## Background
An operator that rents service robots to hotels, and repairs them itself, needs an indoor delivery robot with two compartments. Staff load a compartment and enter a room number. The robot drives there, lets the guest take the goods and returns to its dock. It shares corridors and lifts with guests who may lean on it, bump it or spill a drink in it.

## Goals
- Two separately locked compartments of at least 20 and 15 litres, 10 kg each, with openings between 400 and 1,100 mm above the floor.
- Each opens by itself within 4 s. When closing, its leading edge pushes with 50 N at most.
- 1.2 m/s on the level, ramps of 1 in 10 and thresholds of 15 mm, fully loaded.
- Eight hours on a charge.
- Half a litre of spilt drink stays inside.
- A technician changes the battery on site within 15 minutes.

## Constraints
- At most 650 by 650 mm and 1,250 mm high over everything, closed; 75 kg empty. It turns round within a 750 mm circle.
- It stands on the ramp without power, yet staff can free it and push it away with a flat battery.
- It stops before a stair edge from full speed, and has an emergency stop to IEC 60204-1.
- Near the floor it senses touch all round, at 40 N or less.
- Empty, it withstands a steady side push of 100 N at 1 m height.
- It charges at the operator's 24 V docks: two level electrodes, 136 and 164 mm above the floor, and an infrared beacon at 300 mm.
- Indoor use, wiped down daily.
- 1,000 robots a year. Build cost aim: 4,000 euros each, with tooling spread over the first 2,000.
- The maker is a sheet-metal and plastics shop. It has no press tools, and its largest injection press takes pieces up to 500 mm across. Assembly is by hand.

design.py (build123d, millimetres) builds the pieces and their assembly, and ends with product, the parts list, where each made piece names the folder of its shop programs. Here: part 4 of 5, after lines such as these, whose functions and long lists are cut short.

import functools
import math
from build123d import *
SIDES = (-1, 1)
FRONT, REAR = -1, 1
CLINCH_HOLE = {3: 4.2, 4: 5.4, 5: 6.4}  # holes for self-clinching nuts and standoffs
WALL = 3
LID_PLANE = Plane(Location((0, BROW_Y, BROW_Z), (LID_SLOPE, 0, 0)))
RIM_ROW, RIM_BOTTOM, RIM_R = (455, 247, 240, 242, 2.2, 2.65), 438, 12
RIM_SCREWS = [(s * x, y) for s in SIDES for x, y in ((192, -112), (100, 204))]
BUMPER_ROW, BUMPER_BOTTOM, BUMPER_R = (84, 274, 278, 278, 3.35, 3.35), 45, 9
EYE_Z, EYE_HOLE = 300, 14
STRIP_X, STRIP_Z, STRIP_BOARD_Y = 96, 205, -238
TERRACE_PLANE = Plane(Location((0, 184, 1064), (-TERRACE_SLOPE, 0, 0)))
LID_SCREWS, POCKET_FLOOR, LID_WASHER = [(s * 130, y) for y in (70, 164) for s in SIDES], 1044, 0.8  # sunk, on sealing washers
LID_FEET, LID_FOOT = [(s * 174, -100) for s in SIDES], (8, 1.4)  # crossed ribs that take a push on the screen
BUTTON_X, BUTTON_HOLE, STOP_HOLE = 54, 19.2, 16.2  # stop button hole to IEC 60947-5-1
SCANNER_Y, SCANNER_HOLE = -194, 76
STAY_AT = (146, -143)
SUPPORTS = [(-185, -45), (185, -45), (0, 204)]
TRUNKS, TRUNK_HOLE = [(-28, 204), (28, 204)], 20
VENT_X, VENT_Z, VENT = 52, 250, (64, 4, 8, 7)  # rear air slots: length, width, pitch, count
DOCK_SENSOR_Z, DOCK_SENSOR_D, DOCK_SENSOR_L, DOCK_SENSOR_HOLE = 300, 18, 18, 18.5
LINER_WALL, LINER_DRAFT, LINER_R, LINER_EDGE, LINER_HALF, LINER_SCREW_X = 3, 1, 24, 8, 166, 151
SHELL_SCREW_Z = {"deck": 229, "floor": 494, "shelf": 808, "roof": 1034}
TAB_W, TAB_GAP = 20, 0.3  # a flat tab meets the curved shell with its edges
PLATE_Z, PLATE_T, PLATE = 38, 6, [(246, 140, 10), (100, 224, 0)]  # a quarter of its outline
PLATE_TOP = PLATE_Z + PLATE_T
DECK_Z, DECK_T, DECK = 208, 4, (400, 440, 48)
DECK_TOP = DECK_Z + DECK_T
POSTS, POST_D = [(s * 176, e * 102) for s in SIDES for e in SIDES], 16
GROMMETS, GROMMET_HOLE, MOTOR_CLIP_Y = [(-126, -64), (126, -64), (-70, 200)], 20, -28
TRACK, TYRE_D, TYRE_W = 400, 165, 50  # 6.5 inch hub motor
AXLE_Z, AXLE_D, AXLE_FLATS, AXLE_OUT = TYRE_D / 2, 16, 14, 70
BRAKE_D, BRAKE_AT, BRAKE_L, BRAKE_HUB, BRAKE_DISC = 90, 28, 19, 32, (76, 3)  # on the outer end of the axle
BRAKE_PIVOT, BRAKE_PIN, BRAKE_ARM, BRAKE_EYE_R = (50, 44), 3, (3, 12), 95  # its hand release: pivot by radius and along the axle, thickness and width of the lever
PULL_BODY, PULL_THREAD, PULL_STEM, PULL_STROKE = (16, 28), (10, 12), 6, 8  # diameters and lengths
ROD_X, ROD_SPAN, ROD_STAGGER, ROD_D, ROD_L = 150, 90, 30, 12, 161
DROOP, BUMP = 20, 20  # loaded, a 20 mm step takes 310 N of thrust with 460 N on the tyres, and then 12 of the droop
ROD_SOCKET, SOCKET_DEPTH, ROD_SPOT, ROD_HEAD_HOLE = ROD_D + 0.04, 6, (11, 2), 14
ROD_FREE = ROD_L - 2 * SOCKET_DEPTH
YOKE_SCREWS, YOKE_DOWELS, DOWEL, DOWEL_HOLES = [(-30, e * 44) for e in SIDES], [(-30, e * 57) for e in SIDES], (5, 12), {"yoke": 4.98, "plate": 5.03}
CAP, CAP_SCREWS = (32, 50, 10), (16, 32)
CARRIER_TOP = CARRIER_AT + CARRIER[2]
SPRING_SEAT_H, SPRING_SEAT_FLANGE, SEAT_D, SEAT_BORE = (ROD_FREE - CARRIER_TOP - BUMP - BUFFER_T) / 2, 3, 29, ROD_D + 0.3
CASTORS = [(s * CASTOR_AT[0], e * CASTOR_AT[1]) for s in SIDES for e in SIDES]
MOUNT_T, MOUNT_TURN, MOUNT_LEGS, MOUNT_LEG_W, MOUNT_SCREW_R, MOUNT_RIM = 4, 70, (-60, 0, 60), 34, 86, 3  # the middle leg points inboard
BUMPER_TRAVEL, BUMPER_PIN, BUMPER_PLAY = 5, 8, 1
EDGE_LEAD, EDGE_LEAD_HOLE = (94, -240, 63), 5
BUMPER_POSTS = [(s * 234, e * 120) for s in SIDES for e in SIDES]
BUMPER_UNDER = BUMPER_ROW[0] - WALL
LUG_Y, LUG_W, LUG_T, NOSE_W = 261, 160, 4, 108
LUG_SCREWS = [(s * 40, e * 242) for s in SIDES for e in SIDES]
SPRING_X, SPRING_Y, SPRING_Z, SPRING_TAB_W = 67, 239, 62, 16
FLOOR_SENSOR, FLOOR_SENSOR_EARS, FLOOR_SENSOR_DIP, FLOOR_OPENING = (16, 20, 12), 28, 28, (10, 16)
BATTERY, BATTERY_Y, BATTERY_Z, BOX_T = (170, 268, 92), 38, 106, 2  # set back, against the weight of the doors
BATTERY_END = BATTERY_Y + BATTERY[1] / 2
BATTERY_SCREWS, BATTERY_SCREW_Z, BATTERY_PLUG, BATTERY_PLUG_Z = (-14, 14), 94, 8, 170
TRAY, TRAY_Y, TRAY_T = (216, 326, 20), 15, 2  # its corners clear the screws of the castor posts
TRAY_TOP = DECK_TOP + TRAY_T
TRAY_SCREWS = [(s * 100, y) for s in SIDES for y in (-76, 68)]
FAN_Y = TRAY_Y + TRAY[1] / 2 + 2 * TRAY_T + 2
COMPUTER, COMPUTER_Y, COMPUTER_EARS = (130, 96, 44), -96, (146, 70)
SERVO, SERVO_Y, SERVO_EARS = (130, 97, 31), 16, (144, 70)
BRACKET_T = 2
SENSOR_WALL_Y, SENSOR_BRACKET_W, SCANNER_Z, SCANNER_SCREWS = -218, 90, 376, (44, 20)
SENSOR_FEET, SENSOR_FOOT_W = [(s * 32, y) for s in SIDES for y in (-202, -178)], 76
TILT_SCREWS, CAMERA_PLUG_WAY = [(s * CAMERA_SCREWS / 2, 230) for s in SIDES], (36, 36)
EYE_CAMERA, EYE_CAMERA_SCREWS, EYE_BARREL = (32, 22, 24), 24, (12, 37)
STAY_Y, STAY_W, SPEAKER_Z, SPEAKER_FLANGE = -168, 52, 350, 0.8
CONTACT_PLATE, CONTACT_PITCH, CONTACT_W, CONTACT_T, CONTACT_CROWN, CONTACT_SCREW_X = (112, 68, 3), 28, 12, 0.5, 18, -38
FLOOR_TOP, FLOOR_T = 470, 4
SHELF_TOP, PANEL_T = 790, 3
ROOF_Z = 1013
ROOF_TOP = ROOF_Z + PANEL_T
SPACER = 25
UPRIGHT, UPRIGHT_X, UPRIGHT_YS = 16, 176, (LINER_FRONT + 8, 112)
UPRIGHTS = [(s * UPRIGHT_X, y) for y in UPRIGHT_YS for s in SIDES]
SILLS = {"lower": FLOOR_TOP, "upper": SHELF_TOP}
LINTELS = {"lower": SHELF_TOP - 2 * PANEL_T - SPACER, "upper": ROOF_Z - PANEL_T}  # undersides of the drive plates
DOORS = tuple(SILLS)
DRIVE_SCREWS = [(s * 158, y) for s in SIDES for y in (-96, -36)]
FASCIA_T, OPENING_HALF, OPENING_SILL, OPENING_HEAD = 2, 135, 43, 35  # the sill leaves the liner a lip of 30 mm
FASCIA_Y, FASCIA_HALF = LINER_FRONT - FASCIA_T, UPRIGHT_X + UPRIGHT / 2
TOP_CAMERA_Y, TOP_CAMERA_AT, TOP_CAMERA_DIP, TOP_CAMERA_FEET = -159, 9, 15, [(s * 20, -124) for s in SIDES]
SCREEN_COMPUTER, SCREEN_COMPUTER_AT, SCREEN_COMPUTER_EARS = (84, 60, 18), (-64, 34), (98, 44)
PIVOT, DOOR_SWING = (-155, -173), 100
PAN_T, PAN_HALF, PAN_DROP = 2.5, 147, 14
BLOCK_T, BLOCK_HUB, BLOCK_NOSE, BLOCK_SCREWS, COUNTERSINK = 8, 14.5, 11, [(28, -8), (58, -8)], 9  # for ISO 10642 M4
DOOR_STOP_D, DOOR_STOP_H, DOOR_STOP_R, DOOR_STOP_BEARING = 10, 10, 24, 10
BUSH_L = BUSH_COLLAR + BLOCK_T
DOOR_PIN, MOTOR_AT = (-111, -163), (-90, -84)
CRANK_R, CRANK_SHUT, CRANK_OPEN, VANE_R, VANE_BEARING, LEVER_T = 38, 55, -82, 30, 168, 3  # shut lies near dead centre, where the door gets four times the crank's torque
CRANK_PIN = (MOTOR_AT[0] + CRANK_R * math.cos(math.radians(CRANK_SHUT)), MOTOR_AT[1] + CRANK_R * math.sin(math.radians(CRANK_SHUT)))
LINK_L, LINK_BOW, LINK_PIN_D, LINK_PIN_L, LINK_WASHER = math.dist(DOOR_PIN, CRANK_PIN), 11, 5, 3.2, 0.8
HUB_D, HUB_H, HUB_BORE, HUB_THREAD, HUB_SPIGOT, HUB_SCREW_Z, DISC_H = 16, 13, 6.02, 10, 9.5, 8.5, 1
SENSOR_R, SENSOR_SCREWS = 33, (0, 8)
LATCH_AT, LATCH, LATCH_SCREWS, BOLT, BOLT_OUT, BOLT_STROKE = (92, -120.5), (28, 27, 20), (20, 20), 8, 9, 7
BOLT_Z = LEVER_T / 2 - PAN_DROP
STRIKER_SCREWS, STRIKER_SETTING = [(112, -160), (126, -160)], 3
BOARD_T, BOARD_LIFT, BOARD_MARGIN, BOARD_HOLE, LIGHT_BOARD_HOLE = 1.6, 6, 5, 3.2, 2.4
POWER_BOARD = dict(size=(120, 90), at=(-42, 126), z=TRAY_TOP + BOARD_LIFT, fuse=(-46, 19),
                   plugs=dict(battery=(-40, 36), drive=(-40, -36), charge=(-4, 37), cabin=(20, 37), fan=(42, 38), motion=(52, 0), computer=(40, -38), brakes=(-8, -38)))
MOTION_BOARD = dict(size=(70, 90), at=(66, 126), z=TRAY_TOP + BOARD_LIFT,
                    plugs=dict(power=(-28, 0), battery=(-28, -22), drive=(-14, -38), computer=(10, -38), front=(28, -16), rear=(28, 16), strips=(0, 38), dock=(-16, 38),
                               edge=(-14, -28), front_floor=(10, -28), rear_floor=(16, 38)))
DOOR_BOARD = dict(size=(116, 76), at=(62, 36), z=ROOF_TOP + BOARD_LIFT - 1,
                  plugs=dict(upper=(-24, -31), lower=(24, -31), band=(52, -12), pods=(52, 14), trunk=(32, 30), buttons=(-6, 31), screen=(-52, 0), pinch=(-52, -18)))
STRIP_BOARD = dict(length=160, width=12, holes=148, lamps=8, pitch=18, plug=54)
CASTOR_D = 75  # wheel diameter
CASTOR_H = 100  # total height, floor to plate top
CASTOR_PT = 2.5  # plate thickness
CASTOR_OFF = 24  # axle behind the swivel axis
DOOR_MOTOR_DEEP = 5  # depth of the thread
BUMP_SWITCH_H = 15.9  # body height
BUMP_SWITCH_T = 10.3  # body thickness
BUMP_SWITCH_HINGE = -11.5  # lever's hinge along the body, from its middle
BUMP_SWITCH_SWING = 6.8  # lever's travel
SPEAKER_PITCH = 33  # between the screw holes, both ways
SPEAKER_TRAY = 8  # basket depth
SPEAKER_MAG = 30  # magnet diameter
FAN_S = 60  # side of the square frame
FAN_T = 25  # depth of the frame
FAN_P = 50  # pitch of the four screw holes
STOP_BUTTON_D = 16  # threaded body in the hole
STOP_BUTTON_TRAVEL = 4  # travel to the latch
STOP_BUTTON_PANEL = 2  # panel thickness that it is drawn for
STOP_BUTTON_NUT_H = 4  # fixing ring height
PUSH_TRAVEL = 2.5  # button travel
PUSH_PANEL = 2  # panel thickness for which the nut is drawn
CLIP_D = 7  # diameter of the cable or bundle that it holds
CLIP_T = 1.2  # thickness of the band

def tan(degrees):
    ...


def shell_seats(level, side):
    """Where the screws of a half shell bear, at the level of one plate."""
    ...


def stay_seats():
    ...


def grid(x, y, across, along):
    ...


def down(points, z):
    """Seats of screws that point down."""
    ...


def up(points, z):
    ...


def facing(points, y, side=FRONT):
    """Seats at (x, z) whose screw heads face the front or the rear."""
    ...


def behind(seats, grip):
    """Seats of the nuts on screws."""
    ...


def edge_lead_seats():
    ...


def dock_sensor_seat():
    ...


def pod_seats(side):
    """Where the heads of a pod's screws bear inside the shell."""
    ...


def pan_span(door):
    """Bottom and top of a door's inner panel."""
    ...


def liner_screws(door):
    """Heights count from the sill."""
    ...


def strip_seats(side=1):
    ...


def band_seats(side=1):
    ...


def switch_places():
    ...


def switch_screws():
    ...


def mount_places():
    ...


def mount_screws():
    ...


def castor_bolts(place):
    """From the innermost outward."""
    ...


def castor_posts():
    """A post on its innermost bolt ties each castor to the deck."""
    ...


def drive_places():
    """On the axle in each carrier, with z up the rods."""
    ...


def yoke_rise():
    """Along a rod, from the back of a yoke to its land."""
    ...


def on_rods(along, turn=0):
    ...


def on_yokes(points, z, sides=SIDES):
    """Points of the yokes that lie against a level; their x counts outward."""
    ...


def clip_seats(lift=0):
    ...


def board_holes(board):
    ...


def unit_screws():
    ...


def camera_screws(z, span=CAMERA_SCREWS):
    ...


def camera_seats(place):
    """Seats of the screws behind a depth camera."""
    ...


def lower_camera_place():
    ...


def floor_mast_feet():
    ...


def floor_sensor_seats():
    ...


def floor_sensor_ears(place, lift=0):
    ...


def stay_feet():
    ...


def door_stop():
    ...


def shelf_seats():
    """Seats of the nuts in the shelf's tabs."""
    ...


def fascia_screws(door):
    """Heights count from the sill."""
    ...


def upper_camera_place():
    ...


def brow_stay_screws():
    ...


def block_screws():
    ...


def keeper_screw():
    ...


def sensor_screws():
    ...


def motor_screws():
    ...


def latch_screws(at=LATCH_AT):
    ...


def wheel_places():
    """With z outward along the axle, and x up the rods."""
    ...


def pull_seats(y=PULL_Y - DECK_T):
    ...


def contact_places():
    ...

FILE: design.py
@functools.cache
def fasteners():
    """For each joint between pieces: the fastener and its seats."""
    fan = facing(grid(VENT_X, VENT_Z, FAN_P, FAN_P), FAN_Y + FAN_T, REAR)
    battery = facing([(x, BATTERY_SCREW_Z) for x in BATTERY_SCREWS], BATTERY_END + 3, REAR)
    contacts = [Plane(place * Pos(CONTACT_SCREW_X, 0, CONTACT_PLATE[2])) for place in contact_places()]
    pilots, clips = [(s * SPRING_X, SPRING_Z) for s in SIDES], clip_seats(2 * CLIP_T + 0.2)
    tray_boards, screen_computer = board_holes(POWER_BOARD) + board_holes(MOTION_BOARD), grid(*SCREEN_COMPUTER_AT, *SCREEN_COMPUTER_EARS)
    table = {
        "castor mounts": ("Screw M6x10", down(mount_screws(), PLATE_TOP + MOUNT_T)),
        "post feet": ("Screw M6x16", up(POSTS + BUMPER_POSTS, PLATE_Z)),
        "lower yokes": ("Screw M6x16", up(on_yokes(YOKE_SCREWS, PLATE_TOP), PLATE_Z)),
        "upper yokes": ("Screw M6x16", down(on_yokes(YOKE_SCREWS, DECK_Z), DECK_TOP)),
        "deck": ("Screw M6x16", down(POSTS + castor_posts(), DECK_TOP)),
        "switches": ("Screw M3x16", down(switch_screws(), PLATE_TOP + BUMP_SWITCH_T)),
        "plate pilots": ("Screw M4x5", [seat for end in SIDES for seat in facing(pilots, end * SPRING_Y, end)]),
        "lug pilots": ("Screw M4x5", [seat for end in SIDES for seat in facing(pilots, end * LUG_Y, -end)]),
        "lugs": ("Button screw M4x8", down(LUG_SCREWS, BUMPER_ROW[0])),
        "bumper": ("Button screw M4x8", down(BUMPER_POSTS, BUMPER_ROW[0] + BUMPER_PLAY + 1)),
        "support feet": ("Screw M8x20", up(SUPPORTS, DECK_Z)),
        "support heads": ("Screw M8x20", down(SUPPORTS, FLOOR_TOP)),
        "tray": ("Button screw M4x12", down(TRAY_SCREWS, TRAY_TOP)),
        "battery": ("Button screw M4x8", battery),
        "box nuts": ("Clinch nut M4", up(TRAY_SCREWS, DECK_Z - BOX_T)),
        "battery nuts": ("Clinch nut M4", behind(battery, 3 + BOX_T)),
        "units": ("Button screw M4x8", down(unit_screws(), TRAY_TOP + 2)),
        "unit nuts": ("Clinch nut M4", up(unit_screws(), DECK_TOP)),
        "fan": ("Button screw M4x30", fan),
        "fan nuts": ("Clinch nut M4", behind(fan, FAN_T + TRAY_T)),
        "tray standoffs": ("Board standoff", down(tray_boards, DECK_TOP)),
        "tray boards": ("Button screw M3x6", down(tray_boards, POWER_BOARD["z"] + BOARD_T)),
        "brackets": ("Button screw M4x8", down(SENSOR_FEET + stay_feet(), DECK_TOP + BRACKET_T)),
        "floor masts": ("Button screw M4x8", down(floor_mast_feet(), DECK_TOP + BRACKET_T)),
        "scanner": ("Button screw M3x6", up(grid(0, SCANNER_Y, *SCANNER_SCREWS), SCANNER_Z - BRACKET_T)),
        "lower camera": ("Button screw M3x6", camera_seats(lower_camera_place())),
        "tilt plate": ("Button screw M3x6", facing(TILT_SCREWS, SENSOR_WALL_Y + BRACKET_T, REAR)),
        "eye camera": ("Button screw M3x6", facing(camera_screws(EYE_Z, EYE_CAMERA_SCREWS), SENSOR_WALL_Y + BRACKET_T, REAR)),
        "upper camera": ("Button screw M3x6", camera_seats(Pos(0, 0, ROOF_Z) * upper_camera_place())),
        "camera bracket": ("Button screw M4x10", down(TOP_CAMERA_FEET, ROOF_Z + BRACKET_T)),
        "camera bracket nuts": ("Nut M4", up(TOP_CAMERA_FEET, LINTELS["upper"])),
        "contacts": ("Button screw M3x8", contacts),
        "contact nuts": ("Nut M3", behind(contacts, CONTACT_PLATE[2] + CONTACT_T)),
        "strip boards": ("Tapping screw 2.2", [seat for s in SIDES for seat in behind(strip_seats(s), BOARD_T)]),
        "band boards": ("Tapping screw 2.2", [seat for s in SIDES for seat in behind(band_seats(s), BOARD_T)]),
        "shoulder": ("Shoulder cover screw", stay_seats()),
        "upright feet": ("Screw M5x16", up(UPRIGHTS, FLOOR_TOP - FLOOR_T)),
        "upright heads": ("Screw M5x16", down(UPRIGHTS, ROOF_TOP)),
        "shelf": ("Screw M5x25", behind(shelf_seats(), PANEL_T + UPRIGHT)),
        "shelf nuts": ("Clinch nut M5", shelf_seats()),
        "motor clips": ("Button screw M4x8", clips[:2]),
        "trunk clips": ("Button screw M4x8", clips[2:]),
        "trunk clip nuts": ("Clinch nut M4", behind(clip_seats()[2:], PANEL_T)),
        "rim": ("Button screw M4x10", up(RIM_SCREWS, RIM_BOTTOM - 0.2)),  # the flat of the rim thins least in forming
        "hinge pin": ("Button screw M4x10", down([PIVOT], ROOF_Z + BRACKET_T)),
        "pin keeper": ("Button screw M4x8", down([keeper_screw()], ROOF_Z + BRACKET_T)),
        "brow stays": ("Button screw M4x8", down(brow_stay_screws(), ROOF_Z + BRACKET_T)),
        "brow nuts": ("Clinch nut M4", up([keeper_screw(), *brow_stay_screws()], LINTELS["upper"])),
        "floor stop": ("Screw M6x10", up([door_stop()], FLOOR_TOP - FLOOR_T)),
        "shelf stop": ("Screw M6x10", up([door_stop()], SHELF_TOP - PANEL_T)),
        "hanger heads": ("Button screw M4x10", down(DRIVE_SCREWS, SHELF_TOP)),
        "hanger feet": ("Button screw M4x10", up(DRIVE_SCREWS, LINTELS["lower"])),
        "upper drive": ("Button screw M4x10", down(DRIVE_SCREWS, ROOF_TOP)),
        "upper drive nuts": ("Nut M4", up(DRIVE_SCREWS, LINTELS["upper"])),
        "roof standoffs": ("Board standoff", down(board_holes(DOOR_BOARD), ROOF_Z)),
        "door board": ("Button screw M3x6", down(board_holes(DOOR_BOARD), DOOR_BOARD["z"] + BOARD_T)),
        "screen computer": ("Button screw M4x8", down(screen_computer, ROOF_TOP + 2)),
        "screen computer nuts": ("Clinch nut M4", up(screen_computer, ROOF_Z)),
        "lid spacers": ("Button screw M4x10", up(LID_SCREWS + LID_FEET, ROOF_Z)),
        "lid washers": ("Sealing washer", down(LID_SCREWS, POCKET_FLOOR)),
        "lid": ("Button screw M4x12", down(LID_SCREWS, POCKET_FLOOR + LID_WASHER)),
    }
    for k, place, sensor in zip(FOUR, mount_places(), floor_sensor_seats()):
        post, *bolts = castor_bolts(place)
        table[f"castor {k}"] = "Screw M6x16", down(bolts, CASTOR_H + MOUNT_T)
        table[f"castor {k} nuts"] = "Nut M6", up(bolts, CASTOR_H - CASTOR_PT)
        table[f"castor post {k}"] = "Screw M6x16", up([post], CASTOR_H - CASTOR_PT)
        table[f"floor sensor {k}"] = "Button screw M3x6", floor_sensor_ears(sensor.location, 2)
    for k, (s, drive) in enumerate(zip(SIDES, drive_places()), 1):
        pair, head = slice(2 * k - 2, 2 * k), yoke_rise() - ROD_SPOT[1]
        table[f"rod feet {k}"] = "Screw M6x16", on_rods(-head, 180)[pair]
        table[f"rod heads {k}"] = "Screw M6x16", on_rods(ROD_FREE + head)[pair]
        table[f"axle cap {k}"] = "Screw M5x20", [Plane(drive * seat.location) for seat in up(grid(0, 0, *CAP_SCREWS), -AXLE_FLATS / 2 - CAP[2])]
        table[f"speaker {k}"] = "Button screw M3x6", facing(grid(s * STAY_AT[0], SPEAKER_Z, SPEAKER_PITCH, SPEAKER_PITCH), STAY_Y - SPEAKER_FLANGE)
        table[f"speaker {k} nuts"] = "Clinch nut M3", behind(table[f"speaker {k}"][1], SPEAKER_FLANGE + BRACKET_T)
        table[f"stay nut {k}"] = "Clinch nut M4", behind(stay_seats()[k - 1:k], WALL + BRACKET_T)
        table[f"pod {k}"] = "Tapping screw 4.2", pod_seats(s)
    for level in SHELL_SCREW_Z:
        for end, side in (("front", FRONT), ("rear", REAR)):
            table[f"{end} shell at {level}"] = "Button screw M4x10", shell_seats(level, side)
        if level in ("shelf", "roof"):
            table[f"{level} tab nuts"] = "Clinch nut M4", behind(shell_seats(level, FRONT) + shell_seats(level, REAR), WALL + TAB_GAP + PANEL_T)
    for door, lintel in LINTELS.items():
        foot, leaf = pan_span(door)
        tub = facing([(x, z + SILLS[door]) for x, z in liner_screws(door)], FASCIA_Y)
        table |= {
            f"{door} fascia": ("Button screw M4x12", facing([(x, z + SILLS[door]) for x, z in fascia_screws(door)], FASCIA_Y)),
            f"{door} liner": ("Button screw M4x10", tub),
            f"{door} liner nuts": ("Dome nut", behind(tub, FASCIA_T + LINER_WALL)),
            f"{door} motor": ("Button screw M3x6", up(motor_screws(), lintel)),
            f"{door} sensors and latch": ("Button screw M3x8", down(sensor_screws() + latch_screws(), lintel + PANEL_T)),
            f"{door} sill stop": ("Door stop", down([door_stop()], SILLS[door])),
            f"{door} head stop": ("Door stop", up([door_stop()], lintel)),
            f"{door} head stop screw": ("Screw M6x10", down([door_stop()], lintel + PANEL_T)),
            f"{door} blocks": ("Hinge block", down([PIVOT], foot - BLOCK_T) + down([PIVOT], leaf)),
            f"{door} block screws": ("Countersunk screw", up(block_screws(), foot - BLOCK_T) + down(block_screws(), leaf + BLOCK_T)),
            f"{door} block nuts": ("Clinch nut M4", down(block_screws(), foot + PAN_T) + up(block_screws(), leaf - PAN_T)),
            f"{door} bushes": ("Hinge bush", down([PIVOT], SILLS[door]) + up([PIVOT], leaf + BUSH_L)),
            f"{door} crank pin": ("Link pin", down([CRANK_PIN], leaf + LINK_WASHER)),
            f"{door} door pin": ("Link pin", down([DOOR_PIN], leaf + LINK_WASHER)),
            f"{door} crank washer": ("Link washer", down([CRANK_PIN], leaf)),
            f"{door} door washer": ("Link washer", down([DOOR_PIN], leaf)),
            f"{door} door pin nut": ("Clinch nut M4", up([DOOR_PIN], leaf - PAN_T)),
            f"{door} striker": ("Button screw M3x8", down(STRIKER_SCREWS, leaf + LEVER_T)),
            f"{door} striker nuts": ("Clinch nut M3", up(STRIKER_SCREWS, leaf - PAN_T)),
        }
    return table


def seats_of(piece):
    return [seat for name, seats in fasteners().values() if name == piece for seat in seats]


def names(pieces, *numbers):
    return [f"{piece}-{number}" for number in numbers for piece in ([pieces] if isinstance(pieces, str) else pieces)]


def fastener_names(*joints):
    counts, found = {}, {}
    for joint, (piece, seats) in fasteners().items():
        before = counts.get(piece, 0)
        counts[piece], found[joint] = before + len(seats), names(piece, *range(before + 1, before + len(seats) + 1))
    return [name for joint in joints for name in found[joint]]


HUB_FIXED = ("Hub motor stator", "Hub motor axle", "Hub motor winding", "Hub motor encoder", "Hub motor brake")
HUB_TURNING = ("Hub motor magnets", "Hub motor rotor", "Hub motor tyre", "Hub motor brake disc")
CASTOR = ("Castor plate", "Castor fork", "Castor wheel")
DOOR_MOTOR = ("Door gearbox", "Door motor", "Door motor tags", "Door motor shaft")
SPEAKER = ("Speaker frame", "Speaker magnet", "Speaker cone", "Speaker terminals")
HANDS = {1: ("left", -1), 2: ("right", 1)}
BUTTONS = {"stop button": ("Stop button head-1", 0, STOP_BUTTON_TRAVEL), "power button": ("Power button-1", -BUTTON_X, PUSH_TRAVEL), "release button": ("Release button-1", BUTTON_X, PUSH_TRAVEL)}
PUSHES = {"Power button": "panel push button 19 mm, latching, flush, 5 A, IP65 with panel seal", "Release button": "panel push button 19 mm, momentary, flush, 5 A, IP65 with panel seal"}
FOUR = (1, 2, 3, 4)
ABOVE, BELOW, AHEAD, ASTERN = (0, 0, 1), (0, 0, -1), (0, -1, 0), (0, 1, 0)


# ================================================================ Pieces, bodies and joints

def piece_list():
    def made(material, finish, *pieces, **more):
        return {piece: {"folder": piece.lower().replace(" ", "_"), "material": material, "finish": finish, **more} for piece in pieces}

    def unit(name, material, finish, grams, threads=(), **more):
        return {"bought": name, "material": material, "finish": finish, "grams": grams, **({"threads": list(threads)} if threads else {}), **more}

    def thread(size, pitch, start, end, male=False):
        return {"male": male, "d": size, "pitch": pitch, "from": start, "to": end}

    hub_motor = "servo hub motor 6.5 inch, 24 V 200 W, 5 N m, 15 N m peak, with Hall sensors, 1024-line encoder and spring-applied brake of 8 N m with hand release lever and its contact"
    pull = "twist-lock pull knob M10 x 1, stroke 8, with Bowden cable 4 mm"
    castor = "swivel castor, top plate 60 x 60, 75 x 25 polyurethane, 75 kg"
    door_motor = "worm gear motor 24 V 10 rpm, 1 N m, 46 x 32, shaft 6 mm"
    latch = "solenoid latch 24 V 5 W, sprung bevelled bolt, stroke 7, with bolt contact"
    switch = "lever microswitch V3, long lever 50 mm, 5 A 250 V"
    speaker = "full-range loudspeaker 40 x 40 x 18, 4 ohm, 3 W"
    fan = "axial fan 60 x 60 x 25 with closed corners, 24 V, 38 m3/h"
    stop = "emergency stop button 16 mm, 30 mm head, twist release, 2 NC, IP65 with panel seal"
    return {
        **made("ABS", "#eceaf0 plastic", "Base front shell", "Base rear shell", "Cabin rim", "Cabin front shell", "Cabin rear shell", "Lower door skin", "Upper door skin", "Left pod", "Right pod"),
        **made("HDPE", "#cfd2d6 plastic", "Lower liner", "Upper liner"),
        **made("ABS", "#3d4753 plastic", "Bumper"),
        **made("ABS", "#a9b1ba paint", "Lid"),
        **made("ABS", "chrome", "Lens bezel"),
        **made("ABS", "#3f8fdc plastic", "Left strip holder", "Right strip holder", "Oval bezel"),
        **made("PC", "#1d2129 plastic", "Camera panel", "Oval window", "Brow window", "Pod window"),
        **made("PC", "#ff5ca8 plastic", "Left strip lens", "Right strip lens", "Left band lens", "Right band lens", "Pod lens"),
        **made("ABS V0", "black plastic", "Contact plate"),
        **made("phosphor bronze", "nickel", "Charging contact", flexible=True),
        **made("mild steel S235", "black paint", "Bottom plate", "Deck", "Cabin floor"),
        **made("mild steel S235", "zinc steel", "Castor mount", "Axle cap", "Bumper lug", "Battery box", "Sensor bracket", "Tilt plate", "Floor sensor mast", "Shell stay", "Camera bracket",
               "Crank", "Link", "Striker", "Hinge block", "Brow stay", "Pin keeper"),
        **made("free-cutting steel 11SMnPb30", "zinc steel", "Cabin support"),
        **made("hardened shaft steel", "steel", "Guide rod"),
        **made("aluminium 6061-T6", "aluminium", "Post", "Castor post", "Bumper post", "Left rod yoke", "Right rod yoke", "Carrier", "Bush spacer", "Front upright", "Rear upright"),
        **made("aluminium 5052-H32", "aluminium", "Tray", "Shelf", "Roof", "Drive plate"),
        **made("aluminium 5052-H32", "#cfd2d6 paint", "Lower fascia", "Upper fascia", "Lower door pan", "Upper door pan"),
        **made("stainless steel 303", "stainless steel", "Hinge pin"),
        **made("brass C360", "brass", "Clutch hub", threads=[thread(HUB_THREAD, 1, (0, 0, -HUB_SPIGOT), (0, 0, -LEVER_T), male=True)]),
        **made("acetal (POM)", "white plastic", "Spring seat", "Hinge bush"),
        **made("rubber NR", "black rubber", "Buffer"),
        **made("foam", "dark grey foam", "Lower gasket", "Upper gasket", "Screen tape"),
        **made("spring steel", "steel", "Wheel spring", "Bumper spring"),
        **made("FR4", "green", "Power board", "Motion board", "Door board", "Strip board", "Band board"),
        "Hub motor axle": unit(hub_motor, "steel", "steel", 255),
        "Hub motor stator": unit(hub_motor, "electrical steel", "steel", 900),
        "Hub motor winding": unit(hub_motor, "copper", "copper", 360),
        "Hub motor encoder": unit(hub_motor, "FR4", "green", 20),
        "Hub motor bearing": unit(hub_motor, "bearing steel", "steel", 37),
        "Hub motor magnets": unit(hub_motor, "neodymium magnets on a steel ring", "nickel", 480),
        "Hub motor rotor": unit(hub_motor, "aluminium", "aluminium", 560),
        "Hub motor tyre": unit(hub_motor, "rubber", "black rubber", 420),
        "Hub motor brake": unit(hub_motor, "steel", "zinc steel", 660),
        "Hub motor brake lever": unit(hub_motor, "steel", "zinc steel", 16),
        "Hub motor brake disc": unit(hub_motor, "friction lining", "dark grey", 25),
        "Brake pull": unit(pull, "zinc steel", "zinc steel", 45, [thread(PULL_THREAD[0], 1, (0, 0, 0), (0, 0, PULL_THREAD[1]), male=True)]),
        "Brake knob": unit(pull, "pa6 on a steel stem", "red plastic", 20),
        "Ball bush": unit("linear ball bush 12 x 21 x 30, standard, 410 N", "bearing steel", "ground steel", 42),
        "Safety edge": unit("self-adhesive pressure-sensitive safety edge 22 x 8, 1.9 m, 25 N, with 8k2 end resistor", "rubber EPDM", "black rubber", 260),
        **{f"{door.title()} pinch strip": unit("self-adhesive capacitive anti-pinch strip 5 V, 12 wide", "polyimide", "black plastic", 4, flexible=True) for door in DOORS},
        "Castor plate": unit(castor, "zinc steel", "zinc steel", 153),
        "Castor fork": unit(castor, "zinc steel", "zinc steel", 194),
        "Castor wheel": unit(castor, "polyurethane", "grey", 87),
        "Battery": unit("lithium battery pack 25.2 V 30 Ah, 60 A peak, with protection board, thermistor, CAN fuel gauge and XT60 socket", "lithium cells in an ABS case", "#27457a plastic", 5200),
        "Navigation computer": unit("fanless computer 12 V 20 W with audio amplifier", "aluminium", "black paint", 750),
        "Servo drive": unit("two-channel servo drive 24 V, 15 A rated and 30 A peak a channel, CAN, quick-stop input", "aluminium", "dark grey paint", 430),
        "Screen computer": unit("Android computer 12 V 6 W with Wi-Fi and 4G", "aluminium", "black paint", 140),
        "Screen": unit("touch display 12.5 inch, 12 V 6 W", "glass", "#8f95e6 plastic", 520),
        "Antenna": unit("adhesive antenna for Wi-Fi and 4G", "polyimide", "black plastic", 3),
        "Scanner": unit("laser scanner 270 degrees, 25 m, 12 V 3 W", "PC", "black plastic", 210, [thread(3, 0.5, (x, y, 0), (x, y, 6)) for x, y in grid(0, 0, *SCANNER_SCREWS)]),
        "Depth camera": unit("depth camera USB, 5 V 2 W", "aluminium", "black paint", 75, [thread(3, 0.5, (x, 0, z), (x, -6, z)) for x, z in camera_screws(0)]),
        "Eye camera": unit("colour camera USB, 5 V 1 W, M12 lens", "aluminium", "black paint", 35, [thread(3, 0.5, (x, 0, z), (x, -6, z)) for x, z in camera_screws(0, EYE_CAMERA_SCREWS)]),
        "Dock sensor": unit("infrared dock receiver with time-of-flight range sensor 5 V, for an 18 mm hole", "PC", "black plastic", 7),
        "Floor sensor": unit("time-of-flight cliff sensor 5 V, 1.3 m, 100 Hz, with switching output", "PC", "black plastic", 5),
        "Range sensor": unit("time-of-flight range sensor 5 V", "PC", "black plastic", 6),
        "Touch sensor": unit("capacitive touch sensor 5 V, two fields", "PC", "black plastic", 5),
        "Pod lamp": unit("adhesive LED module 24 V 0.5 W", "FR4", "white plastic", 3),
        "Door gearbox": unit(door_motor, "zinc alloy", "zinc alloy", 95, [thread(3, 0.5, (MOTOR_AT[0] - x, y - MOTOR_AT[1], 0), (MOTOR_AT[0] - x, y - MOTOR_AT[1], -DOOR_MOTOR_DEEP)) for x, y in motor_screws()]),
        "Door motor": unit(door_motor, "nickel steel", "nickel", 52),
        "Door motor tags": unit(door_motor, "brass", "brass", 0.22),
        "Door motor shaft": unit(door_motor, "steel", "steel", 8.6),
        "Latch body": unit(latch, "steel", "zinc steel", 45, [thread(3, 0.5, (x, y, 0), (x, y, -7)) for x, y in latch_screws((0, 0))]),
        "Latch bolt": unit(latch, "steel", "nickel", 11),
        **{piece: unit(f"flat inductive proximity switch 24 V, range 4 mm, {high} high", "PBT", "#e0a020 plastic", grams, [thread(3, 0.5, (r, 0, 0), (r, 0, -7)) for r in SENSOR_SCREWS])
           for piece, high, grams in (("Proximity switch", 12, 9), ("Door switch", 9, 7))},
        "Bumper switch": unit(switch, "pbt", "black plastic", 6.1),
        "Bumper switch lever": unit(switch, "stainless steel 304", "stainless steel", 1),
        "Speaker frame": unit(speaker, "zinc steel", "zinc steel", 26),
        "Speaker magnet": unit(speaker, "hard ferrite", "black ferrite", 16),
        "Speaker cone": unit(speaker, "paper", "black paper", 0.8, flexible=True),
        "Speaker terminals": unit(speaker, "tinned brass on fibre board", "tin", 0.3),
        "Fan frame": unit(fan, "pbt, glass-filled", "black plastic", 37.7),
        "Fan rotor": unit(fan, "pbt, glass-filled", "dark grey plastic", 26),
        "Fan leads": unit(fan, "copper wire in pvc", "red plastic", 0.17),
        "Stop button body": unit(stop, "pa6", "black plastic", 5, [thread(STOP_BUTTON_D, 1, (0, 0, -9.5), (0, 0, -0.5), male=True)]),
        "Stop button head": unit(stop, "pa6", "red plastic", 6),
        "Stop button nut": unit(stop, "pa6", "grey plastic", 1.5, [thread(STOP_BUTTON_D, 1, (0, 0, -STOP_BUTTON_PANEL - STOP_BUTTON_NUT_H), (0, 0, -STOP_BUTTON_PANEL))]),
        "Stop button contacts": unit(stop, "pa6", "grey plastic", 5),
        **{f"{button} body": unit(push, "stainless steel 304", "stainless steel", 21.6, [thread(19, 1, (0, 0, 0), (0, 0, -16), male=True)]) for button, push in PUSHES.items()},
        **{button: unit(push, "stainless steel 304", "stainless steel", 3.6) for button, push in PUSHES.items()},
        **{f"{button} nut": unit(push, "nickel brass", "nickel", 4.2, [thread(19, 1, (0, 0, -PUSH_PANEL), (0, 0, -PUSH_PANEL - 3))]) for button, push in PUSHES.items()},
        "Liner pad": unit("self-adhesive rubber strip 20 x 10, 240 long", "rubber EPDM", "black rubber", 55),
        "Cable clip": unit("nylon P-clip 7 mm, 10 wide, M4, black", "pa6", "black plastic", 0.7, flexible=True),
        "Grommet": unit("rubber grommet for a 20 mm hole, 20 x 15, 4 mm panel", "rubber", "black rubber", 2.3, flexible=True),
        "Disc spring": unit("disc spring DIN 2093 B, 20 x 10.2 x 0.8, 748 N", "spring steel 51CrV4", "blackened steel", 1.5, flexible=True),
        "Door stop": unit("round spacer 10 x 10, tapped M6 through", "zinc steel", "zinc steel", 4.2, [thread(6, 1, (0, 0, 0), (0, 0, DOOR_STOP_H))]),
        "Link pin": unit("precision shoulder screw 5 x 3.2, M4 x 6", "stainless steel 303", "stainless steel", 3, [thread(4, 0.7, (0, 0, 0), (0, 0, -6), male=True)]),
        "Spacer": unit("hexagon standoff M4 x 25, tapped through", "brass", "nickel", 6.3, [thread(4, 0.7, (0, 0, 0), (0, 0, SPACER))]),
        "Stud standoff": unit("hexagon standoff M4 x 25, male and female", "brass", "nickel", 8.5, [thread(4, 0.7, (0, 0, 0), (0, 0, 10)), thread(4, 0.7, (0, 0, SPACER), (0, 0, SPACER + 6), male=True)]),
        "Bumper washer": unit("large or penny washer ISO7093 M4, 12 x 1, zinc steel", "zinc steel", "zinc steel", 0.8),
        **{f"Screw {size}": {"bought": f"ISO4762 {size}"} for size in ("M3x16", "M4x5", "M5x16", "M5x20", "M5x25", "M6x10", "M6x16", "M8x20")},
        **{f"Button screw {size}": {"bought": f"ISO7380 {size}"} for size in ("M3x6", "M3x8", "M4x8", "M4x10", "M4x12", "M4x30")},
        **{f"Clinch nut M{size}": {"bought": f"CLINCH M{size}"} for size in CLINCH_HOLE},
        "Shoulder cover screw": {"bought": "ISO7380 M4x10", "finish": "blackened steel"},
        "Countersunk screw": {"bought": "ISO10642 M4x14"},
        "Tapping screw 2.2": {"bought": "TAPPING 2.2x6.5"},
        "Tapping screw 4.2": {"bought": "TAPPING 4.2x13"},
        "Set screw": {"bought": "ISO4026 M4x5"},
        "Clutch nut": {"bought": "ISO4035 M10x1"},
        "Brake pull nut": {"bought": "ISO4035 M10x1"},
        "Nut M3": {"bought": "ISO4032 M3"},
        "Nut M4": {"bought": "ISO4032 M4"},
        "Nut M6": {"bought": "ISO4032 M6"},
        "Dowel": {"bought": "ISO2338 5x12"},
        "Dome nut": {"bought": "DIN1587 M4", "finish": "stainless steel"},
        "Link washer": {"bought": "ISO7089 M4"},
        "Sealing washer": {"bought": "NYLON M4"},
        "Board standoff": {"bought": "STANDOFF M3x8"},
    }


def body_list():
    bodies = {"frame": ["Bottom plate-1"], "bumper": ["Bumper-1", "Safety edge-1", *names("Bumper lug", 1, 2), *fastener_names("lugs", "lug pilots")]}
    for k, (hand, _) in HANDS.items():
        bodies[f"{hand} carrier"] = names(("Carrier", "Axle cap", *HUB_FIXED), k) + names(("Bush spacer", "Spring seat", "Hub motor bearing"), 2 * k - 1, 2 * k) + fastener_names(f"axle cap {k}")
        bodies[f"{hand} carrier"] += names("Ball bush", 2 * k - 1, 2 * k, 2 * k + 3, 2 * k + 4)
        bodies |= {f"{hand} wheel": names(HUB_TURNING, k), f"{hand} brake lever": names("Hub motor brake lever", k), f"{hand} brake knob": names("Brake knob", k)}
    for k in FOUR:
        bodies |= {f"castor fork {k}": names("Castor fork", k), f"castor wheel {k}": names("Castor wheel", k), f"switch lever {k}": names("Bumper switch lever", k)}
    for k, door in enumerate(DOORS, 1):
        bodies[f"{door} door"] = [f"{door.title()} door skin-1", f"{door.title()} door pan-1", f"Striker-{k}",
                                  *fastener_names(*[f"{door} {joint}" for joint in ("blocks", "block screws", "block nuts", "bushes", "door pin", "door washer", "door pin nut", "striker", "striker nuts")])]
        bodies[f"{door} crank"] = names(("Door motor shaft", "Clutch hub", "Set screw", "Crank", "Disc spring", "Clutch nut"), k) + fastener_names(f"{door} crank pin", f"{door} crank washer")  # the crank slips on its hub when the door is forced
        bodies[f"{door} link"], bodies[f"{door} bolt"] = names("Link", k), names("Latch bolt", k)
    return bodies | {button: [copy] for button, (copy, *_) in BUTTONS.items()}


def join_list():
    # Every thread in metal but those of the covers takes threadlocker, the pins, set screws and clutch nuts too; it isn't listed as a join
    pressed = {"Battery box-1": ["box nuts", "battery nuts"], "Tray-1": ["unit nuts", "fan nuts", "tray standoffs"], "Shelf-1": ["shelf tab nuts", "shelf nuts", "trunk clip nuts"],
               "Roof-1": ["roof tab nuts", "roof standoffs", "screen computer nuts"], "Drive plate-2": ["brow nuts"]}
    bonded = [("Camera panel-1", "Base front shell-1"), ("Lens bezel-1", "Camera panel-1"), ("Contact plate-1", "Base rear shell-1"), ("Oval bezel-1", "Cabin front shell-1"),
              ("Oval window-1", "Oval bezel-1"), ("Touch sensor-1", "Oval window-1"), ("Brow window-1", "Cabin front shell-1"), ("Screen tape-1", "Lid-1"), ("Screen-1", "Screen tape-1"),
              ("Safety edge-1", "Bumper-1"), ("Dock sensor-1", "Base rear shell-1")]
    for k, door in enumerate(DOORS, 1):
        hand, level = HANDS[k][0].title(), door.title()
        pressed |= {f"Shell stay-{k}": [f"stay nut {k}", f"speaker {k} nuts"], f"{level} door pan-1": [f"{door} block nuts", f"{door} door pin nut", f"{door} striker nuts"]}
        bonded += [(pad, {"lower": "Cabin floor-1", "upper": "Shelf-1"}[door]) for pad in names("Liner pad", 3 * k - 2, 3 * k - 1, 3 * k)]
        bonded += [(copy, "Cabin front shell-1") for copy in (f"Brow stay-{k}", f"{level} pinch strip-1")]
        bonded += [(f"{level} door skin-1", f"{level} door pan-1"), (f"{level} gasket-1", f"{level} fascia-1"), (f"{hand} strip holder-1", "Base front shell-1"),
                   (f"{hand} strip lens-1", f"{hand} strip holder-1"), (f"{hand} band lens-1", "Cabin front shell-1"), (f"Antenna-{k}", "Lid-1"),
                   *[(copy, f"{hand} pod-1") for copy in names(("Pod window", "Pod lens", "Pod lamp", "Range sensor"), k)]]
    return ([[copy, sheet, "press"] for sheet, joints in pressed.items() for copy in fastener_names(*joints)]
            + [[buffer, f"Guide rod-{k}", "press"] for k in FOUR for buffer in names("Buffer", k, k + 4)]
            + [[dowel, f"{hand.title()} rod yoke-1", "press"] for k, (hand, _) in HANDS.items() for dowel in names("Dowel", 2 * k - 1, 2 * k)]
            + [[f"Hinge bush-{k}", f"Hinge block-{k}", "press"] for k in FOUR] + [[*pair, "glue"] for pair in bonded])


def joint_list():
    def joint(name, kind, on, moves, place, axis, **more):
        return {"name": name, "type": kind, "on": on, "moves": moves, "at": place, "axis": axis, **more}

    joints = [joint("bumper", "slide", "frame", "bumper", (0, 0, BUMPER_UNDER), ASTERN, range=[-BUMPER_TRAVEL, BUMPER_TRAVEL])]  # the safety edge on it senses from all sides
    for (k, (hand, s)), wheel, pull in zip(HANDS.items(), map(Plane, wheel_places()), pull_seats()):
        joints += [joint(f"{hand} suspension", "slide", "frame", f"{hand} carrier", (s * ROD_X, 0, AXLE_Z), wheel.x_dir, range=[-DROOP, BUMP]),
                   joint(f"{hand} wheel", "hinge", f"{hand} carrier", f"{hand} wheel", wheel.origin, (1, 0, 0)),
                   joint(f"{hand} brake knob", "slide", "frame", f"{hand} brake knob", pull.origin, ASTERN, range=[0, PULL_STROKE], holds_by=names(("Brake pull", "Brake knob"), k)),
                   joint(f"{hand} brake lever", "hinge", f"{hand} carrier", f"{hand} brake lever", wheel.from_local_coords((BRAKE_PIVOT[0], 0, BRAKE_PIVOT[1])), wheel.y_dir)]
    for k, (x, y), switch in zip(FOUR, CASTORS, switch_places()):
        joints += [joint(f"castor swivel {k}", "hinge", "frame", f"castor fork {k}", (x, y, CASTOR_H), ABOVE),
                   joint(f"castor wheel {k}", "hinge", f"castor fork {k}", f"castor wheel {k}", (x, y + CASTOR_OFF, CASTOR_D / 2), (1, 0, 0)),
                   joint(f"switch lever {k}", "hinge", "frame", f"switch lever {k}", (switch * Pos(BUMP_SWITCH_HINGE, BUMP_SWITCH_H / 2 + 0.25, BUMP_SWITCH_T / 2)).position, BELOW, range=[0, BUMP_SWITCH_SWING])]
    for door, lintel in LINTELS.items():
        joints += [joint(f"{door} latch", "slide", "frame", f"{door} bolt", (*LATCH_AT, lintel + BOLT_Z), (-1, 0, 0), range=[0, BOLT_STROKE]),
                   joint(f"{door} door", "hinge", "frame", f"{door} door", (*PIVOT, SILLS[door]), BELOW, range=[0, DOOR_SWING], after={f"{door} latch": BOLT_STROKE}),
                   joint(f"{door} crank", "hinge", "frame", f"{door} crank", (*MOTOR_AT, lintel), BELOW),
                   joint(f"{door} link", "hinge", f"{door} crank", f"{door} link", (*CRANK_PIN, lintel - PAN_DROP + 2), BELOW)]
    return joints + [joint(button, "slide", "frame", button, TERRACE_PLANE.from_local_coords((x, 0, 0)), -TERRACE_PLANE.z_dir, range=[0, travel]) for button, (_, x, travel) in BUTTONS.items()]


def stop_list():
    stops = [("bumper", -s * BUMPER_TRAVEL, f"Bumper lug-{k}", "Bottom plate-1") for k, s in enumerate(SIDES, 1)]
    for k, door in enumerate(DOORS, 1):
        stops += [(f"{HANDS[k][0]} suspension", -DROOP, f"Carrier-{k}", f"Buffer-{2 * k + 4}"), (f"{HANDS[k][0]} suspension", BUMP, f"Spring seat-{2 * k}", f"Buffer-{2 * k}"),
                  (f"{door} door", 0, f"{door.title()} door pan-1", f"{door.title()} gasket-1"), (f"{door} door", DOOR_SWING, f"Hinge block-{2 * k - 1}", f"Door stop-{2 * k - 1}"),
                  *[(f"{door} latch", end, f"Latch bolt-{k}", f"Latch body-{k}") for end in (0, BOLT_STROKE)]]
    return [{"joint": joint, "at": value, "between": pair} for joint, value, *pair in stops]


def spring_list():
    wheels = [{"copy": f"Wheel spring-{k}", "from": ["frame", top.origin], "to": [f"{HANDS[(k + 1) // 2][0]} carrier", foot.origin]}
              for k, top, foot in zip(FOUR, on_rods(ROD_FREE - SPRING_SEAT_FLANGE), on_rods(CARRIER_TOP + SPRING_SEAT_FLANGE))]
    return wheels + [{"copy": f"Bumper spring-{k}", "from": ["frame", (x, end * SPRING_Y, SPRING_Z)], "to": ["bumper", (x, end * LUG_Y, SPRING_Z)]} for k, (x, end) in zip(FOUR, grid(0, 0, 2 * SPRING_X, 2))]

# ================================================================ Order of assembly

def assembly_order():
    def put(copies, way=None, travel=60, **more):
        return [{"put": [copies] if isinstance(copies, str) else copies, **({"from": way, "travel": travel} if way else {}), **more}]

    def fit(*joints, travel=35):
        """Fasteners come along their own axes."""
        ways = {}
        for joint in joints:
            for name, seat in zip(fastener_names(joint), fasteners()[joint][1]):
                ways.setdefault(tuple(round(v, 5) for v in seat.z_dir), []).append(name)
        return [step for way, copies in ways.items() for step in put(copies, way, travel)]

    def module(name, steps, way=ABOVE, travel=300, **more):
        return [{"group": name, "steps": steps}] + put("@" + name, way, travel, **more)

    def sprung_drive(k, hand):
        """Closed on the bench with the carrier at full droop, and stays closed when the deck comes off."""
        rods, first, second = on_rods(0)[0].z_dir, (2 * k - 1, 2 * k), (2 * k + 3, 2 * k + 4)
        motor = names((*HUB_FIXED, *HUB_TURNING, "Hub motor brake lever"), k) + names("Hub motor bearing", *first)
        carrier = put(f"Carrier-{k}") + put(motor, -rods, 160) + put(f"Axle cap-{k}", -rods, 100) + fit(f"axle cap {k}")
        for piece, pair in (("Ball bush", first), ("Bush spacer", first), ("Ball bush", second)):
            carrier += put(names(piece, *pair), rods, 100)
        steps = (put(f"{hand.title()} rod yoke-1") + put(names("Dowel", *first), BELOW) + put(names("Guide rod", *first), rods) + fit(f"rod feet {k}")
                 + put(names("Buffer", *second), rods, 200) + module(f"{hand} wheel carrier", carrier, rods))
        for piece, pair in (("Spring seat", first), ("Buffer", first), ("Wheel spring", first), ("Spring seat", second)):
            steps += put(names(piece, *pair), rods, 120)
        return steps + put(f"{hand.title()} rod yoke-2", rods) + fit(f"rod heads {k}")

    def door_drive(k, door):
        crank = (put(f"Clutch hub-{k}") + put(f"Crank-{k}", BELOW) + put(f"Disc spring-{k}", BELOW) + put(f"Clutch nut-{k}", BELOW) + fit(f"{door} crank washer")
                 + put(f"Link-{k}", ABOVE) + fit(f"{door} crank pin"))
        return (put(f"Drive plate-{k}") + fit(*["brow nuts"] * (door == "upper"), f"{door} head stop") + fit(f"{door} head stop screw") + put(names(DOOR_MOTOR, k), ABOVE) + fit(f"{door} motor") + put(names(("Door switch", "Proximity switch"), k), BELOW)
                + put(names(("Latch body", "Latch bolt"), k), BELOW) + fit(f"{door} sensors and latch") + module(f"{door} clutch", crank, BELOW, 60) + put(f"Set screw-{k}", (-1, 0, 0), 90))

    def compartment(k, door):
        level = door.title()
        tub = put(f"{level} liner-1") + put(f"{level} fascia-1", AHEAD) + fit(f"{door} liner") + put(f"{level} gasket-1", AHEAD)
        for name, (x, _) in zip(fastener_names(f"{door} liner nuts"), liner_screws(door)):
            tub += put(name, path=[(0, 20, 0), (-x, 0, 0), (0, -120, 0)])
        return (put(names("Liner pad", 3 * k - 2, 3 * k - 1, 3 * k), ABOVE) + module(f"{door} compartment", tub, None, path=[(0, -10, DOOR_STOP_H + 1), (0, -500, 0)]) + fit(f"{door} fascia"))

    def hang(k, door):
        """A door stands on its lower bush until the hinge pin goes down through both."""
        leaf = put(f"{door.title()} door pan-1") + fit(f"{door} door pin nut", f"{door} striker nuts", f"{door} block nuts")
        for n, way in ((2 * k - 1, BELOW), (2 * k, ABOVE)):
            leaf += module(f"hinge {n}", put(f"Hinge block-{n}") + put(f"Hinge bush-{n}", way), way, 60)
        leaf += fit(f"{door} block screws") + put(f"Striker-{k}", ABOVE) + fit(f"{door} striker") + put(f"{door.title()} door skin-1", AHEAD, 120) + fit(f"{door} door washer")
        return module(f"{door} door leaf", leaf, AHEAD, 200, aside={f"Latch bolt-{k}": (-BOLT_STROKE, 0, 0)}) + fit(f"{door} door pin", travel=70)

    order = put("Bottom plate-1")
    for k, (x, y) in zip(FOUR, CASTORS):
        castor = put(f"Castor mount-{k}") + put(names(CASTOR, k), BELOW, 120) + fit(f"castor {k}")
        for name, seat in zip(fastener_names(f"castor {k} nuts"), fasteners()[f"castor {k}"][1]):
            castor += put(name, path=[(0, 0, -10), ((seat.origin.X - x) / 2, (seat.origin.Y - y) / 2, 0), (0, 0, -120)])
        order += module(f"castor {k}", castor + put(f"Castor post-{k}", ABOVE) + fit(f"castor post {k}"))
    order += fit("castor mounts") + put(names(("Post", "Bumper post"), *FOUR), ABOVE) + fit("post feet")
    for k in FOUR:
        order += put(names(("Bumper switch", "Bumper switch lever"), k), ABOVE)
    order += fit("switches", "plate pilots")
    for k, (hand, _) in HANDS.items():
        order += module(f"{hand} drive", sprung_drive(k, hand))
    order += fit("lower yokes")
    order += module("bumper ring", put("Bumper-1") + put(names("Bumper lug", 1, 2), BELOW) + fit("lugs", "lug pilots") + put("Safety edge-1", ABOVE))
    order += put(names("Bumper washer", *FOUR), ABOVE) + fit("bumper") + put(names("Bumper spring", *FOUR), BELOW, 80)
    deck = put("Deck-1") + put(names("Grommet", 1, 2, 3), ABOVE) + put(names("Cabin support", 1, 2, 3), ABOVE) + fit("support feet")
    for k in HANDS:
        deck += put(f"Brake pull-{k}", AHEAD) + put(f"Brake pull nut-{k}", ASTERN) + put(f"Brake knob-{k}", ASTERN)
    deck += module("battery hanger", put("Battery box-1") + fit("box nuts", "battery nuts"), BELOW)
    deck += module("electronics tray", put("Tray-1") + fit("unit nuts", "fan nuts") + put(fastener_names("tray standoffs"), BELOW) + put(names(("Fan frame", "Fan rotor", "Fan leads"), 1), ASTERN) + fit("fan")
                   + put(names(("Navigation computer", "Servo drive", "Power board", "Motion board"), 1), ABOVE, 100) + fit("units", "tray boards")) + fit("tray")
    order += module("upper deck", deck) + fit("deck", "upper yokes") + put("Battery-1", ASTERN, 450) + fit("battery")
    order += put(names("Stud standoff", 5, 6), ABOVE) + put(names("Cable clip", 1, 2), ABOVE) + fit("motor clips")
    camera = module("floor camera", put("Tilt plate-1") + put("Depth camera-1", AHEAD) + fit("lower camera"), AHEAD, 60)
    order += module("sensor mast", put("Sensor bracket-1") + put("Scanner-1", ABOVE) + fit("scanner") + camera + put("Eye camera-1", AHEAD) + fit("tilt plate", "eye camera"))
    for k in HANDS:
        order += module(f"stay {k}", put(f"Shell stay-{k}") + fit(f"stay nut {k}", f"speaker {k} nuts") + put(names(SPEAKER, k), AHEAD) + fit(f"speaker {k}"))
    order += fit("brackets")
    for k, seat in zip(FOUR, floor_sensor_seats()):
        mast = put(f"Floor sensor mast-{k}") + put(f"Floor sensor-{k}", seat.z_dir) + fit(f"floor sensor {k}")
        order += module(f"cliff sensor {k}", mast, None, path=[(math.copysign(10, seat.origin.X), 0, 0), (0, 0, 300)])
    order += fit("floor masts")
    front = (put("Base front shell-1") + put("Camera panel-1", AHEAD, 100) + put("Lens bezel-1", AHEAD) + put(["Left strip holder-1", "Right strip holder-1"], AHEAD)
             + put(["Left strip lens-1", "Right strip lens-1"], AHEAD) + put(names("Strip board", 1, 2), ASTERN, 260) + fit("strip boards"))
    order += module("base front", front, AHEAD) + fit("shoulder", "front shell at deck")
    contacts = put("Contact plate-1") + put(names("Charging contact", 1, 2), AHEAD) + fit("contacts") + fit("contact nuts")
    order += module("base rear", put("Base rear shell-1") + module("charging block", contacts, ASTERN, 60) + put("Dock sensor-1", dock_sensor_seat().z_dir), ASTERN) + fit("rear shell at deck")
    floor = (put("Cabin floor-1") + fit("lower sill stop") + fit("floor stop") + put(names("Grommet", 4, 5), ABOVE) + put(names(("Front upright", "Rear upright"), 1, 2), ABOVE) + fit("upright feet")
             + put(names("Stud standoff", *FOUR), BELOW) + put("Cabin rim-1", BELOW) + fit("rim"))
    order += module("cabin frame", floor) + fit("support heads") + compartment(1, "lower")
    shelf = (put("Shelf-1") + fit("shelf tab nuts", "shelf nuts", "trunk clip nuts", "upper sill stop") + fit("shelf stop") + put(names("Spacer", *FOUR), BELOW) + fit("hanger heads")
             + module("lower door drive", door_drive(1, "lower"), BELOW, 80) + fit("hanger feet"))
    order += module("middle deck", shelf) + fit("shelf") + put(names("Cable clip", 3, 4), ASTERN) + fit("trunk clips") + hang(1, "lower") + compartment(2, "upper")
    camera = put("Camera bracket-1") + put("Depth camera-2", AHEAD) + fit("upper camera")
    roof = (put("Roof-1") + fit("roof tab nuts", "screen computer nuts") + put(fastener_names("roof standoffs"), BELOW) + put(names("Spacer", *range(5, 11)), ABOVE) + fit("lid spacers")
            + put(["Door board-1", "Screen computer-1"], ABOVE) + fit("door board", "screen computer") + module("upper door drive", door_drive(2, "upper"), BELOW, 80)
            + fit("upper drive") + fit("upper drive nuts") + module("brow camera", camera) + fit("camera bracket") + fit("camera bracket nuts"))
    order += module("top deck", roof) + fit("upright heads") + hang(2, "upper")
    order += module("door pivot", put("Hinge pin-1") + put("Pin keeper-1", ABOVE) + fit("hinge pin"), travel=600) + put(names("Brow stay", 1, 2), ABOVE) + fit("pin keeper", "brow stays")
    front = (put("Cabin front shell-1") + put(["Brow window-1", "Oval bezel-1", "Left band lens-1", "Right band lens-1"], AHEAD, 120) + put("Oval window-1", AHEAD)
             + put(["Touch sensor-1", "Lower pinch strip-1", "Upper pinch strip-1", *names("Band board", 1, 2)], ASTERN, 220) + fit("band boards"))
    for k, (hand, s) in HANDS.items():
        pod = put(f"{hand.title()} pod-1") + put(names(("Pod window", "Pod lens"), k), (s, 0, 0)) + put(names(("Pod lamp", "Range sensor"), k), (-s, 0, 0))
        front += module(f"{hand} side pod", pod, (s, 0, 0), 60) + fit(f"pod {k}")
    order += module("cabin front", front, AHEAD) + fit(*[f"front shell at {level}" for level in ("floor", "shelf", "roof")])
    order += put("Cabin rear shell-1", ASTERN, 300) + fit(*[f"rear shell at {level}" for level in ("floor", "shelf", "roof")])
    lid = put("Lid-1") + put("Screen tape-1", LID_PLANE.z_dir) + put("Screen-1", LID_PLANE.z_dir) + put(names("Antenna", 1, 2), BELOW, 80) + put(names(("Stop button body", "Stop button head"), 1), ABOVE, 100) + put("Stop button nut-1", BELOW) + put("Stop button contacts-1", BELOW)
    for button in PUSHES:
        lid += put(names((f"{button} body", button), 1), ABOVE, 100) + put(f"{button} nut-1", BELOW)
    return order + module("top cap", lid) + fit("lid washers", travel=70) + fit("lid", travel=70)


# ================================================================ Harness
# The thin leads are tied to the posts, the uprights and each other; ties and plug housings aren't drawn

def lead(d, *corners, finish="black rubber"):
    """A cable on the frame along straight runs, with a bend at each corner."""
    points = [Vector(corner) for corner in corners]
    ways = [(b - a).normalized() for a, b in zip(points, points[1:])]
    through = [(points[0], ways[0])]
    for corner, before, after in zip(points[1:], ways, ways[1:]):
        setback = 3.6 * d * tan(before.get_angle(after) / 2)
        through += [(corner - before * setback, before), (corner + after * setback, after)]
    return {"d": d, "finish": finish, "through": [["frame", point, way] for point, way in through + [(points[-1], ways[-1])]]}


def plug(board, name, height, dx=0, dy=0):
    """The last two corners of a cable that comes down into a connector."""
    x, y = (middle + offset for middle, offset in zip(board["at"], board["plugs"][name]))
    return (x + dx, y + dy, height), (x + dx, y + dy, board["z"] + BOARD_T)


def base_cables():
    def computer(s, y, height):
        return (s * 90, y, height), (s * 90, y, 235), (s * COMPUTER[0] / 2, y, 235)

    servo_top, (trunk_x, trunk_y), (battery_x, battery_y) = TRAY_TOP + SERVO[2], TRUNKS[1], GROMMETS[2]
    (down_x, down_y), clip_z, tags_z = GROMMETS[1], DECK_TOP + SPACER + CLIP_T + CLIP_D / 2, SPEAKER_Z - SPEAKER_MAG / 2 - 1.5
    dock, camera = dock_sensor_seat().offset(-DOCK_SENSOR_L).origin, lower_camera_place().position
    cables = [
        lead(4, *computer(-1, -72, 286)[::-1], (-90, -20, 286), *plug(POWER_BOARD, "computer", 286)),
        lead(3.5, *plug(POWER_BOARD, "motion", 256)[::-1], *plug(MOTION_BOARD, "power", 256)),
        lead(3, (52, 50, servo_top), (52, 50, 262), *plug(MOTION_BOARD, "drive", 262)),
        lead(3, *computer(1, -72, 268)[::-1], *plug(MOTION_BOARD, "computer", 268)),
        lead(4, (-35, SCANNER_Y, 388), (-90, SCANNER_Y, 388), *computer(-1, -120, 388)),
        lead(4, (0, SENSOR_WALL_Y, EYE_Z), (0, -120, EYE_Z), *computer(1, -120, EYE_Z)),
        lead(4, camera, (0, -196, camera.Z), (0, -166, 235), (0, COMPUTER_Y - COMPUTER[1] / 2, 235)),
        lead(3, (battery_x, BATTERY_END + BATTERY_PLUG, BATTERY_PLUG_Z - 3), (battery_x, battery_y + 4.5, BATTERY_PLUG_Z - 3), (battery_x, battery_y + 4.5, 296), (-50, 150, 296), *plug(MOTION_BOARD, "battery", 296)),
        lead(2.5, dock, (0, 221, dock.Z), (50, 221, dock.Z), *plug(MOTION_BOARD, "dock", dock.Z)),
        lead(2.5, (VENT_X, FAN_Y + 0.6, VENT_Z + FAN_S / 2 + 12), (VENT_X, FAN_Y + 0.6, 303), *plug(POWER_BOARD, "fan", 303)),
        lead(CLIP_D, *plug(POWER_BOARD, "cabin", 322)[::-1], (trunk_x, trunk_y, 385), (trunk_x, trunk_y, 880), (112, trunk_y, 960), (112, trunk_y, 1058), (112, 110, 1058), *plug(DOOR_BOARD, "trunk", 1058)),
        lead(CLIP_D, (-62, -60, TRAY_TOP + COMPUTER[2]), (-62, -60, 345), (-62, 150, 345), (-trunk_x, trunk_y, 345), (-trunk_x, trunk_y, 880), (-98, trunk_y, 960), (-98, trunk_y, 1026),
             (-98, SCREEN_COMPUTER_AT[1] + SCREEN_COMPUTER[1] / 2, 1026), finish="blue plastic"),
    ]
    for (hand, s), colour, contact, wheel, pull in zip(HANDS.values(), ("red plastic", "black plastic"), contact_places(), wheel_places(), pull_seats()):
        x, y, z = (contact * Pos(CONTACT_SCREW_X, 0, -5)).position
        motor = lead(CLIP_D, (s * SERVO[0] / 2, 8, 238), (s * down_x, 8, clip_z), (s * down_x, down_y, clip_z), (s * down_x, down_y, 190))
        motor["through"] += [[f"{hand} carrier", (s * 102, -28, AXLE_Z), ASTERN], [f"{hand} carrier", (s * (TRACK / 2 - AXLE_OUT), 0, AXLE_Z), (s, 0, 0)]]
        sheath, eye = ((wheel * Pos(BRAKE_EYE_R, 0, along)).position for along in (BRAKE_AT, BRAKE_PIVOT[1] - BRAKE_ARM[0] / 2))
        bowden = [[f"{hand} carrier", sheath, (-s, 0, 0)], ["frame", (s * 184, 64, 190), (-s, 6, 3)], ["frame", (s * 186, 108, 198), (-s, 4, 0)],
                  ["frame", pull.offset(-PULL_BODY[1]).origin, ASTERN]]  # it lies untied in a bow, with slack for the wheel's full droop
        strip_z, height = STRIP_Z + STRIP_BOARD["plug"], 302 - 10 * s
        cables += [
            motor,
            {"d": 4, "finish": "black plastic", "through": bowden},
            {"d": 1.5, "finish": "steel", "through": [[f"{hand} brake lever", eye, (-s, 0, 0)], *bowden, [f"{hand} brake knob", pull.offset(-2 * PULL_STROKE).origin, ASTERN]]},
            lead(2.5, (s * SERVO[0] / 2, 15, 238), (s * 84, 15, 238), (s * 84, 15, 276), *plug(POWER_BOARD, "brakes", 276, 2.5 * s)),  # the brake's cores leave the motor cable at its plug
            lead(2.5, (s * STAY_AT[0], STAY_Y + SPEAKER_TRAY + 1, tags_z), (s * STAY_AT[0], COMPUTER_Y, tags_z), *computer(s, COMPUTER_Y, tags_z)),
            lead(4.5, (battery_x + 3.5 * s, BATTERY_END + BATTERY_PLUG, BATTERY_PLUG_Z), (battery_x + 3.5 * s, battery_y, BATTERY_PLUG_Z), (battery_x + 3.5 * s, battery_y, 265), *plug(POWER_BOARD, "battery", 265, 3.6 * s), finish=colour),
            lead(4.5, (4 * s - 50, 50, servo_top), (4 * s - 50, 50, 270), *plug(POWER_BOARD, "drive", 270, 3.6 * s), finish=colour),
            lead(3, (x, y, z), (x, 236 - 2 * s, z), (x - 14 + 3 * s, 236 - 2 * s, 250), *plug(POWER_BOARD, "charge", 250, 2.5 * s), finish=colour),
            lead(3, (s * STRIP_X, STRIP_BOARD_Y + BOARD_T, strip_z), (s * STRIP_X, -170, strip_z), (s * STRIP_X, -170, height), (s * STRIP_X, 150, height), *plug(MOTION_BOARD, "strips", height, 2.5 * s)),
        ]
    for end, name, pair in zip(SIDES, ("front", "rear"), (slice(2), slice(2, 4))):
        cross_z = 120 if end == FRONT else BATTERY_Z - 10  # the rear leads pass under the battery's way out
        for lane, switch in enumerate(switch_places()[pair]):
            (x, y, _), z, run = (switch * Pos(0, -BUMP_SWITCH_H / 2)).position, PLATE_TOP + 5, end * (202 + 3 * lane)
            over, riser, edge, height = cross_z + 4 * lane * end, 106 - 4 * lane * end, end * 224, 278 + 4 * lane
            socket = plug(MOTION_BOARD, name, height, 0, 5 * lane - 2.5)
            cables.append(lead(2.5, (x, y, z), (x, run, z + 2), (x, run, 72), (58, run, 72), (58, run, over), (riser, edge, over), (riser, edge, height), (riser, socket[0][1] + 20 * end, height), *socket))
        for s, seat in zip(SIDES, floor_sensor_seats()[pair]):
            start, out = (seat.from_local_coords((-s * end * (FLOOR_SENSOR[0] / 2 + run), 0, FLOOR_SENSOR[2] / 2)) for run in (0, 12))
            way = [(s * 78, -140, start.Z - 22), (s * 78, 40, start.Z - 22)] if end == FRONT else [(out.X, 130, start.Z - 6)]
            cables.append(lead(2.5, start, out, *way, *plug(MOTION_BOARD, f"{name}_floor", way[-1][2], 2.5 * s)))
    x, y, z = EDGE_LEAD
    edge = lead(2.5, edge_lead_seats()[0].origin, (x, y, z), (x, y, 100), (80, -226, 140), (80, -226, 288), (80, 70, 288), *plug(MOTION_BOARD, "edge", 288))
    for point in edge["through"][:4]:
        point[0] = "bumper"
    return cables + [edge]
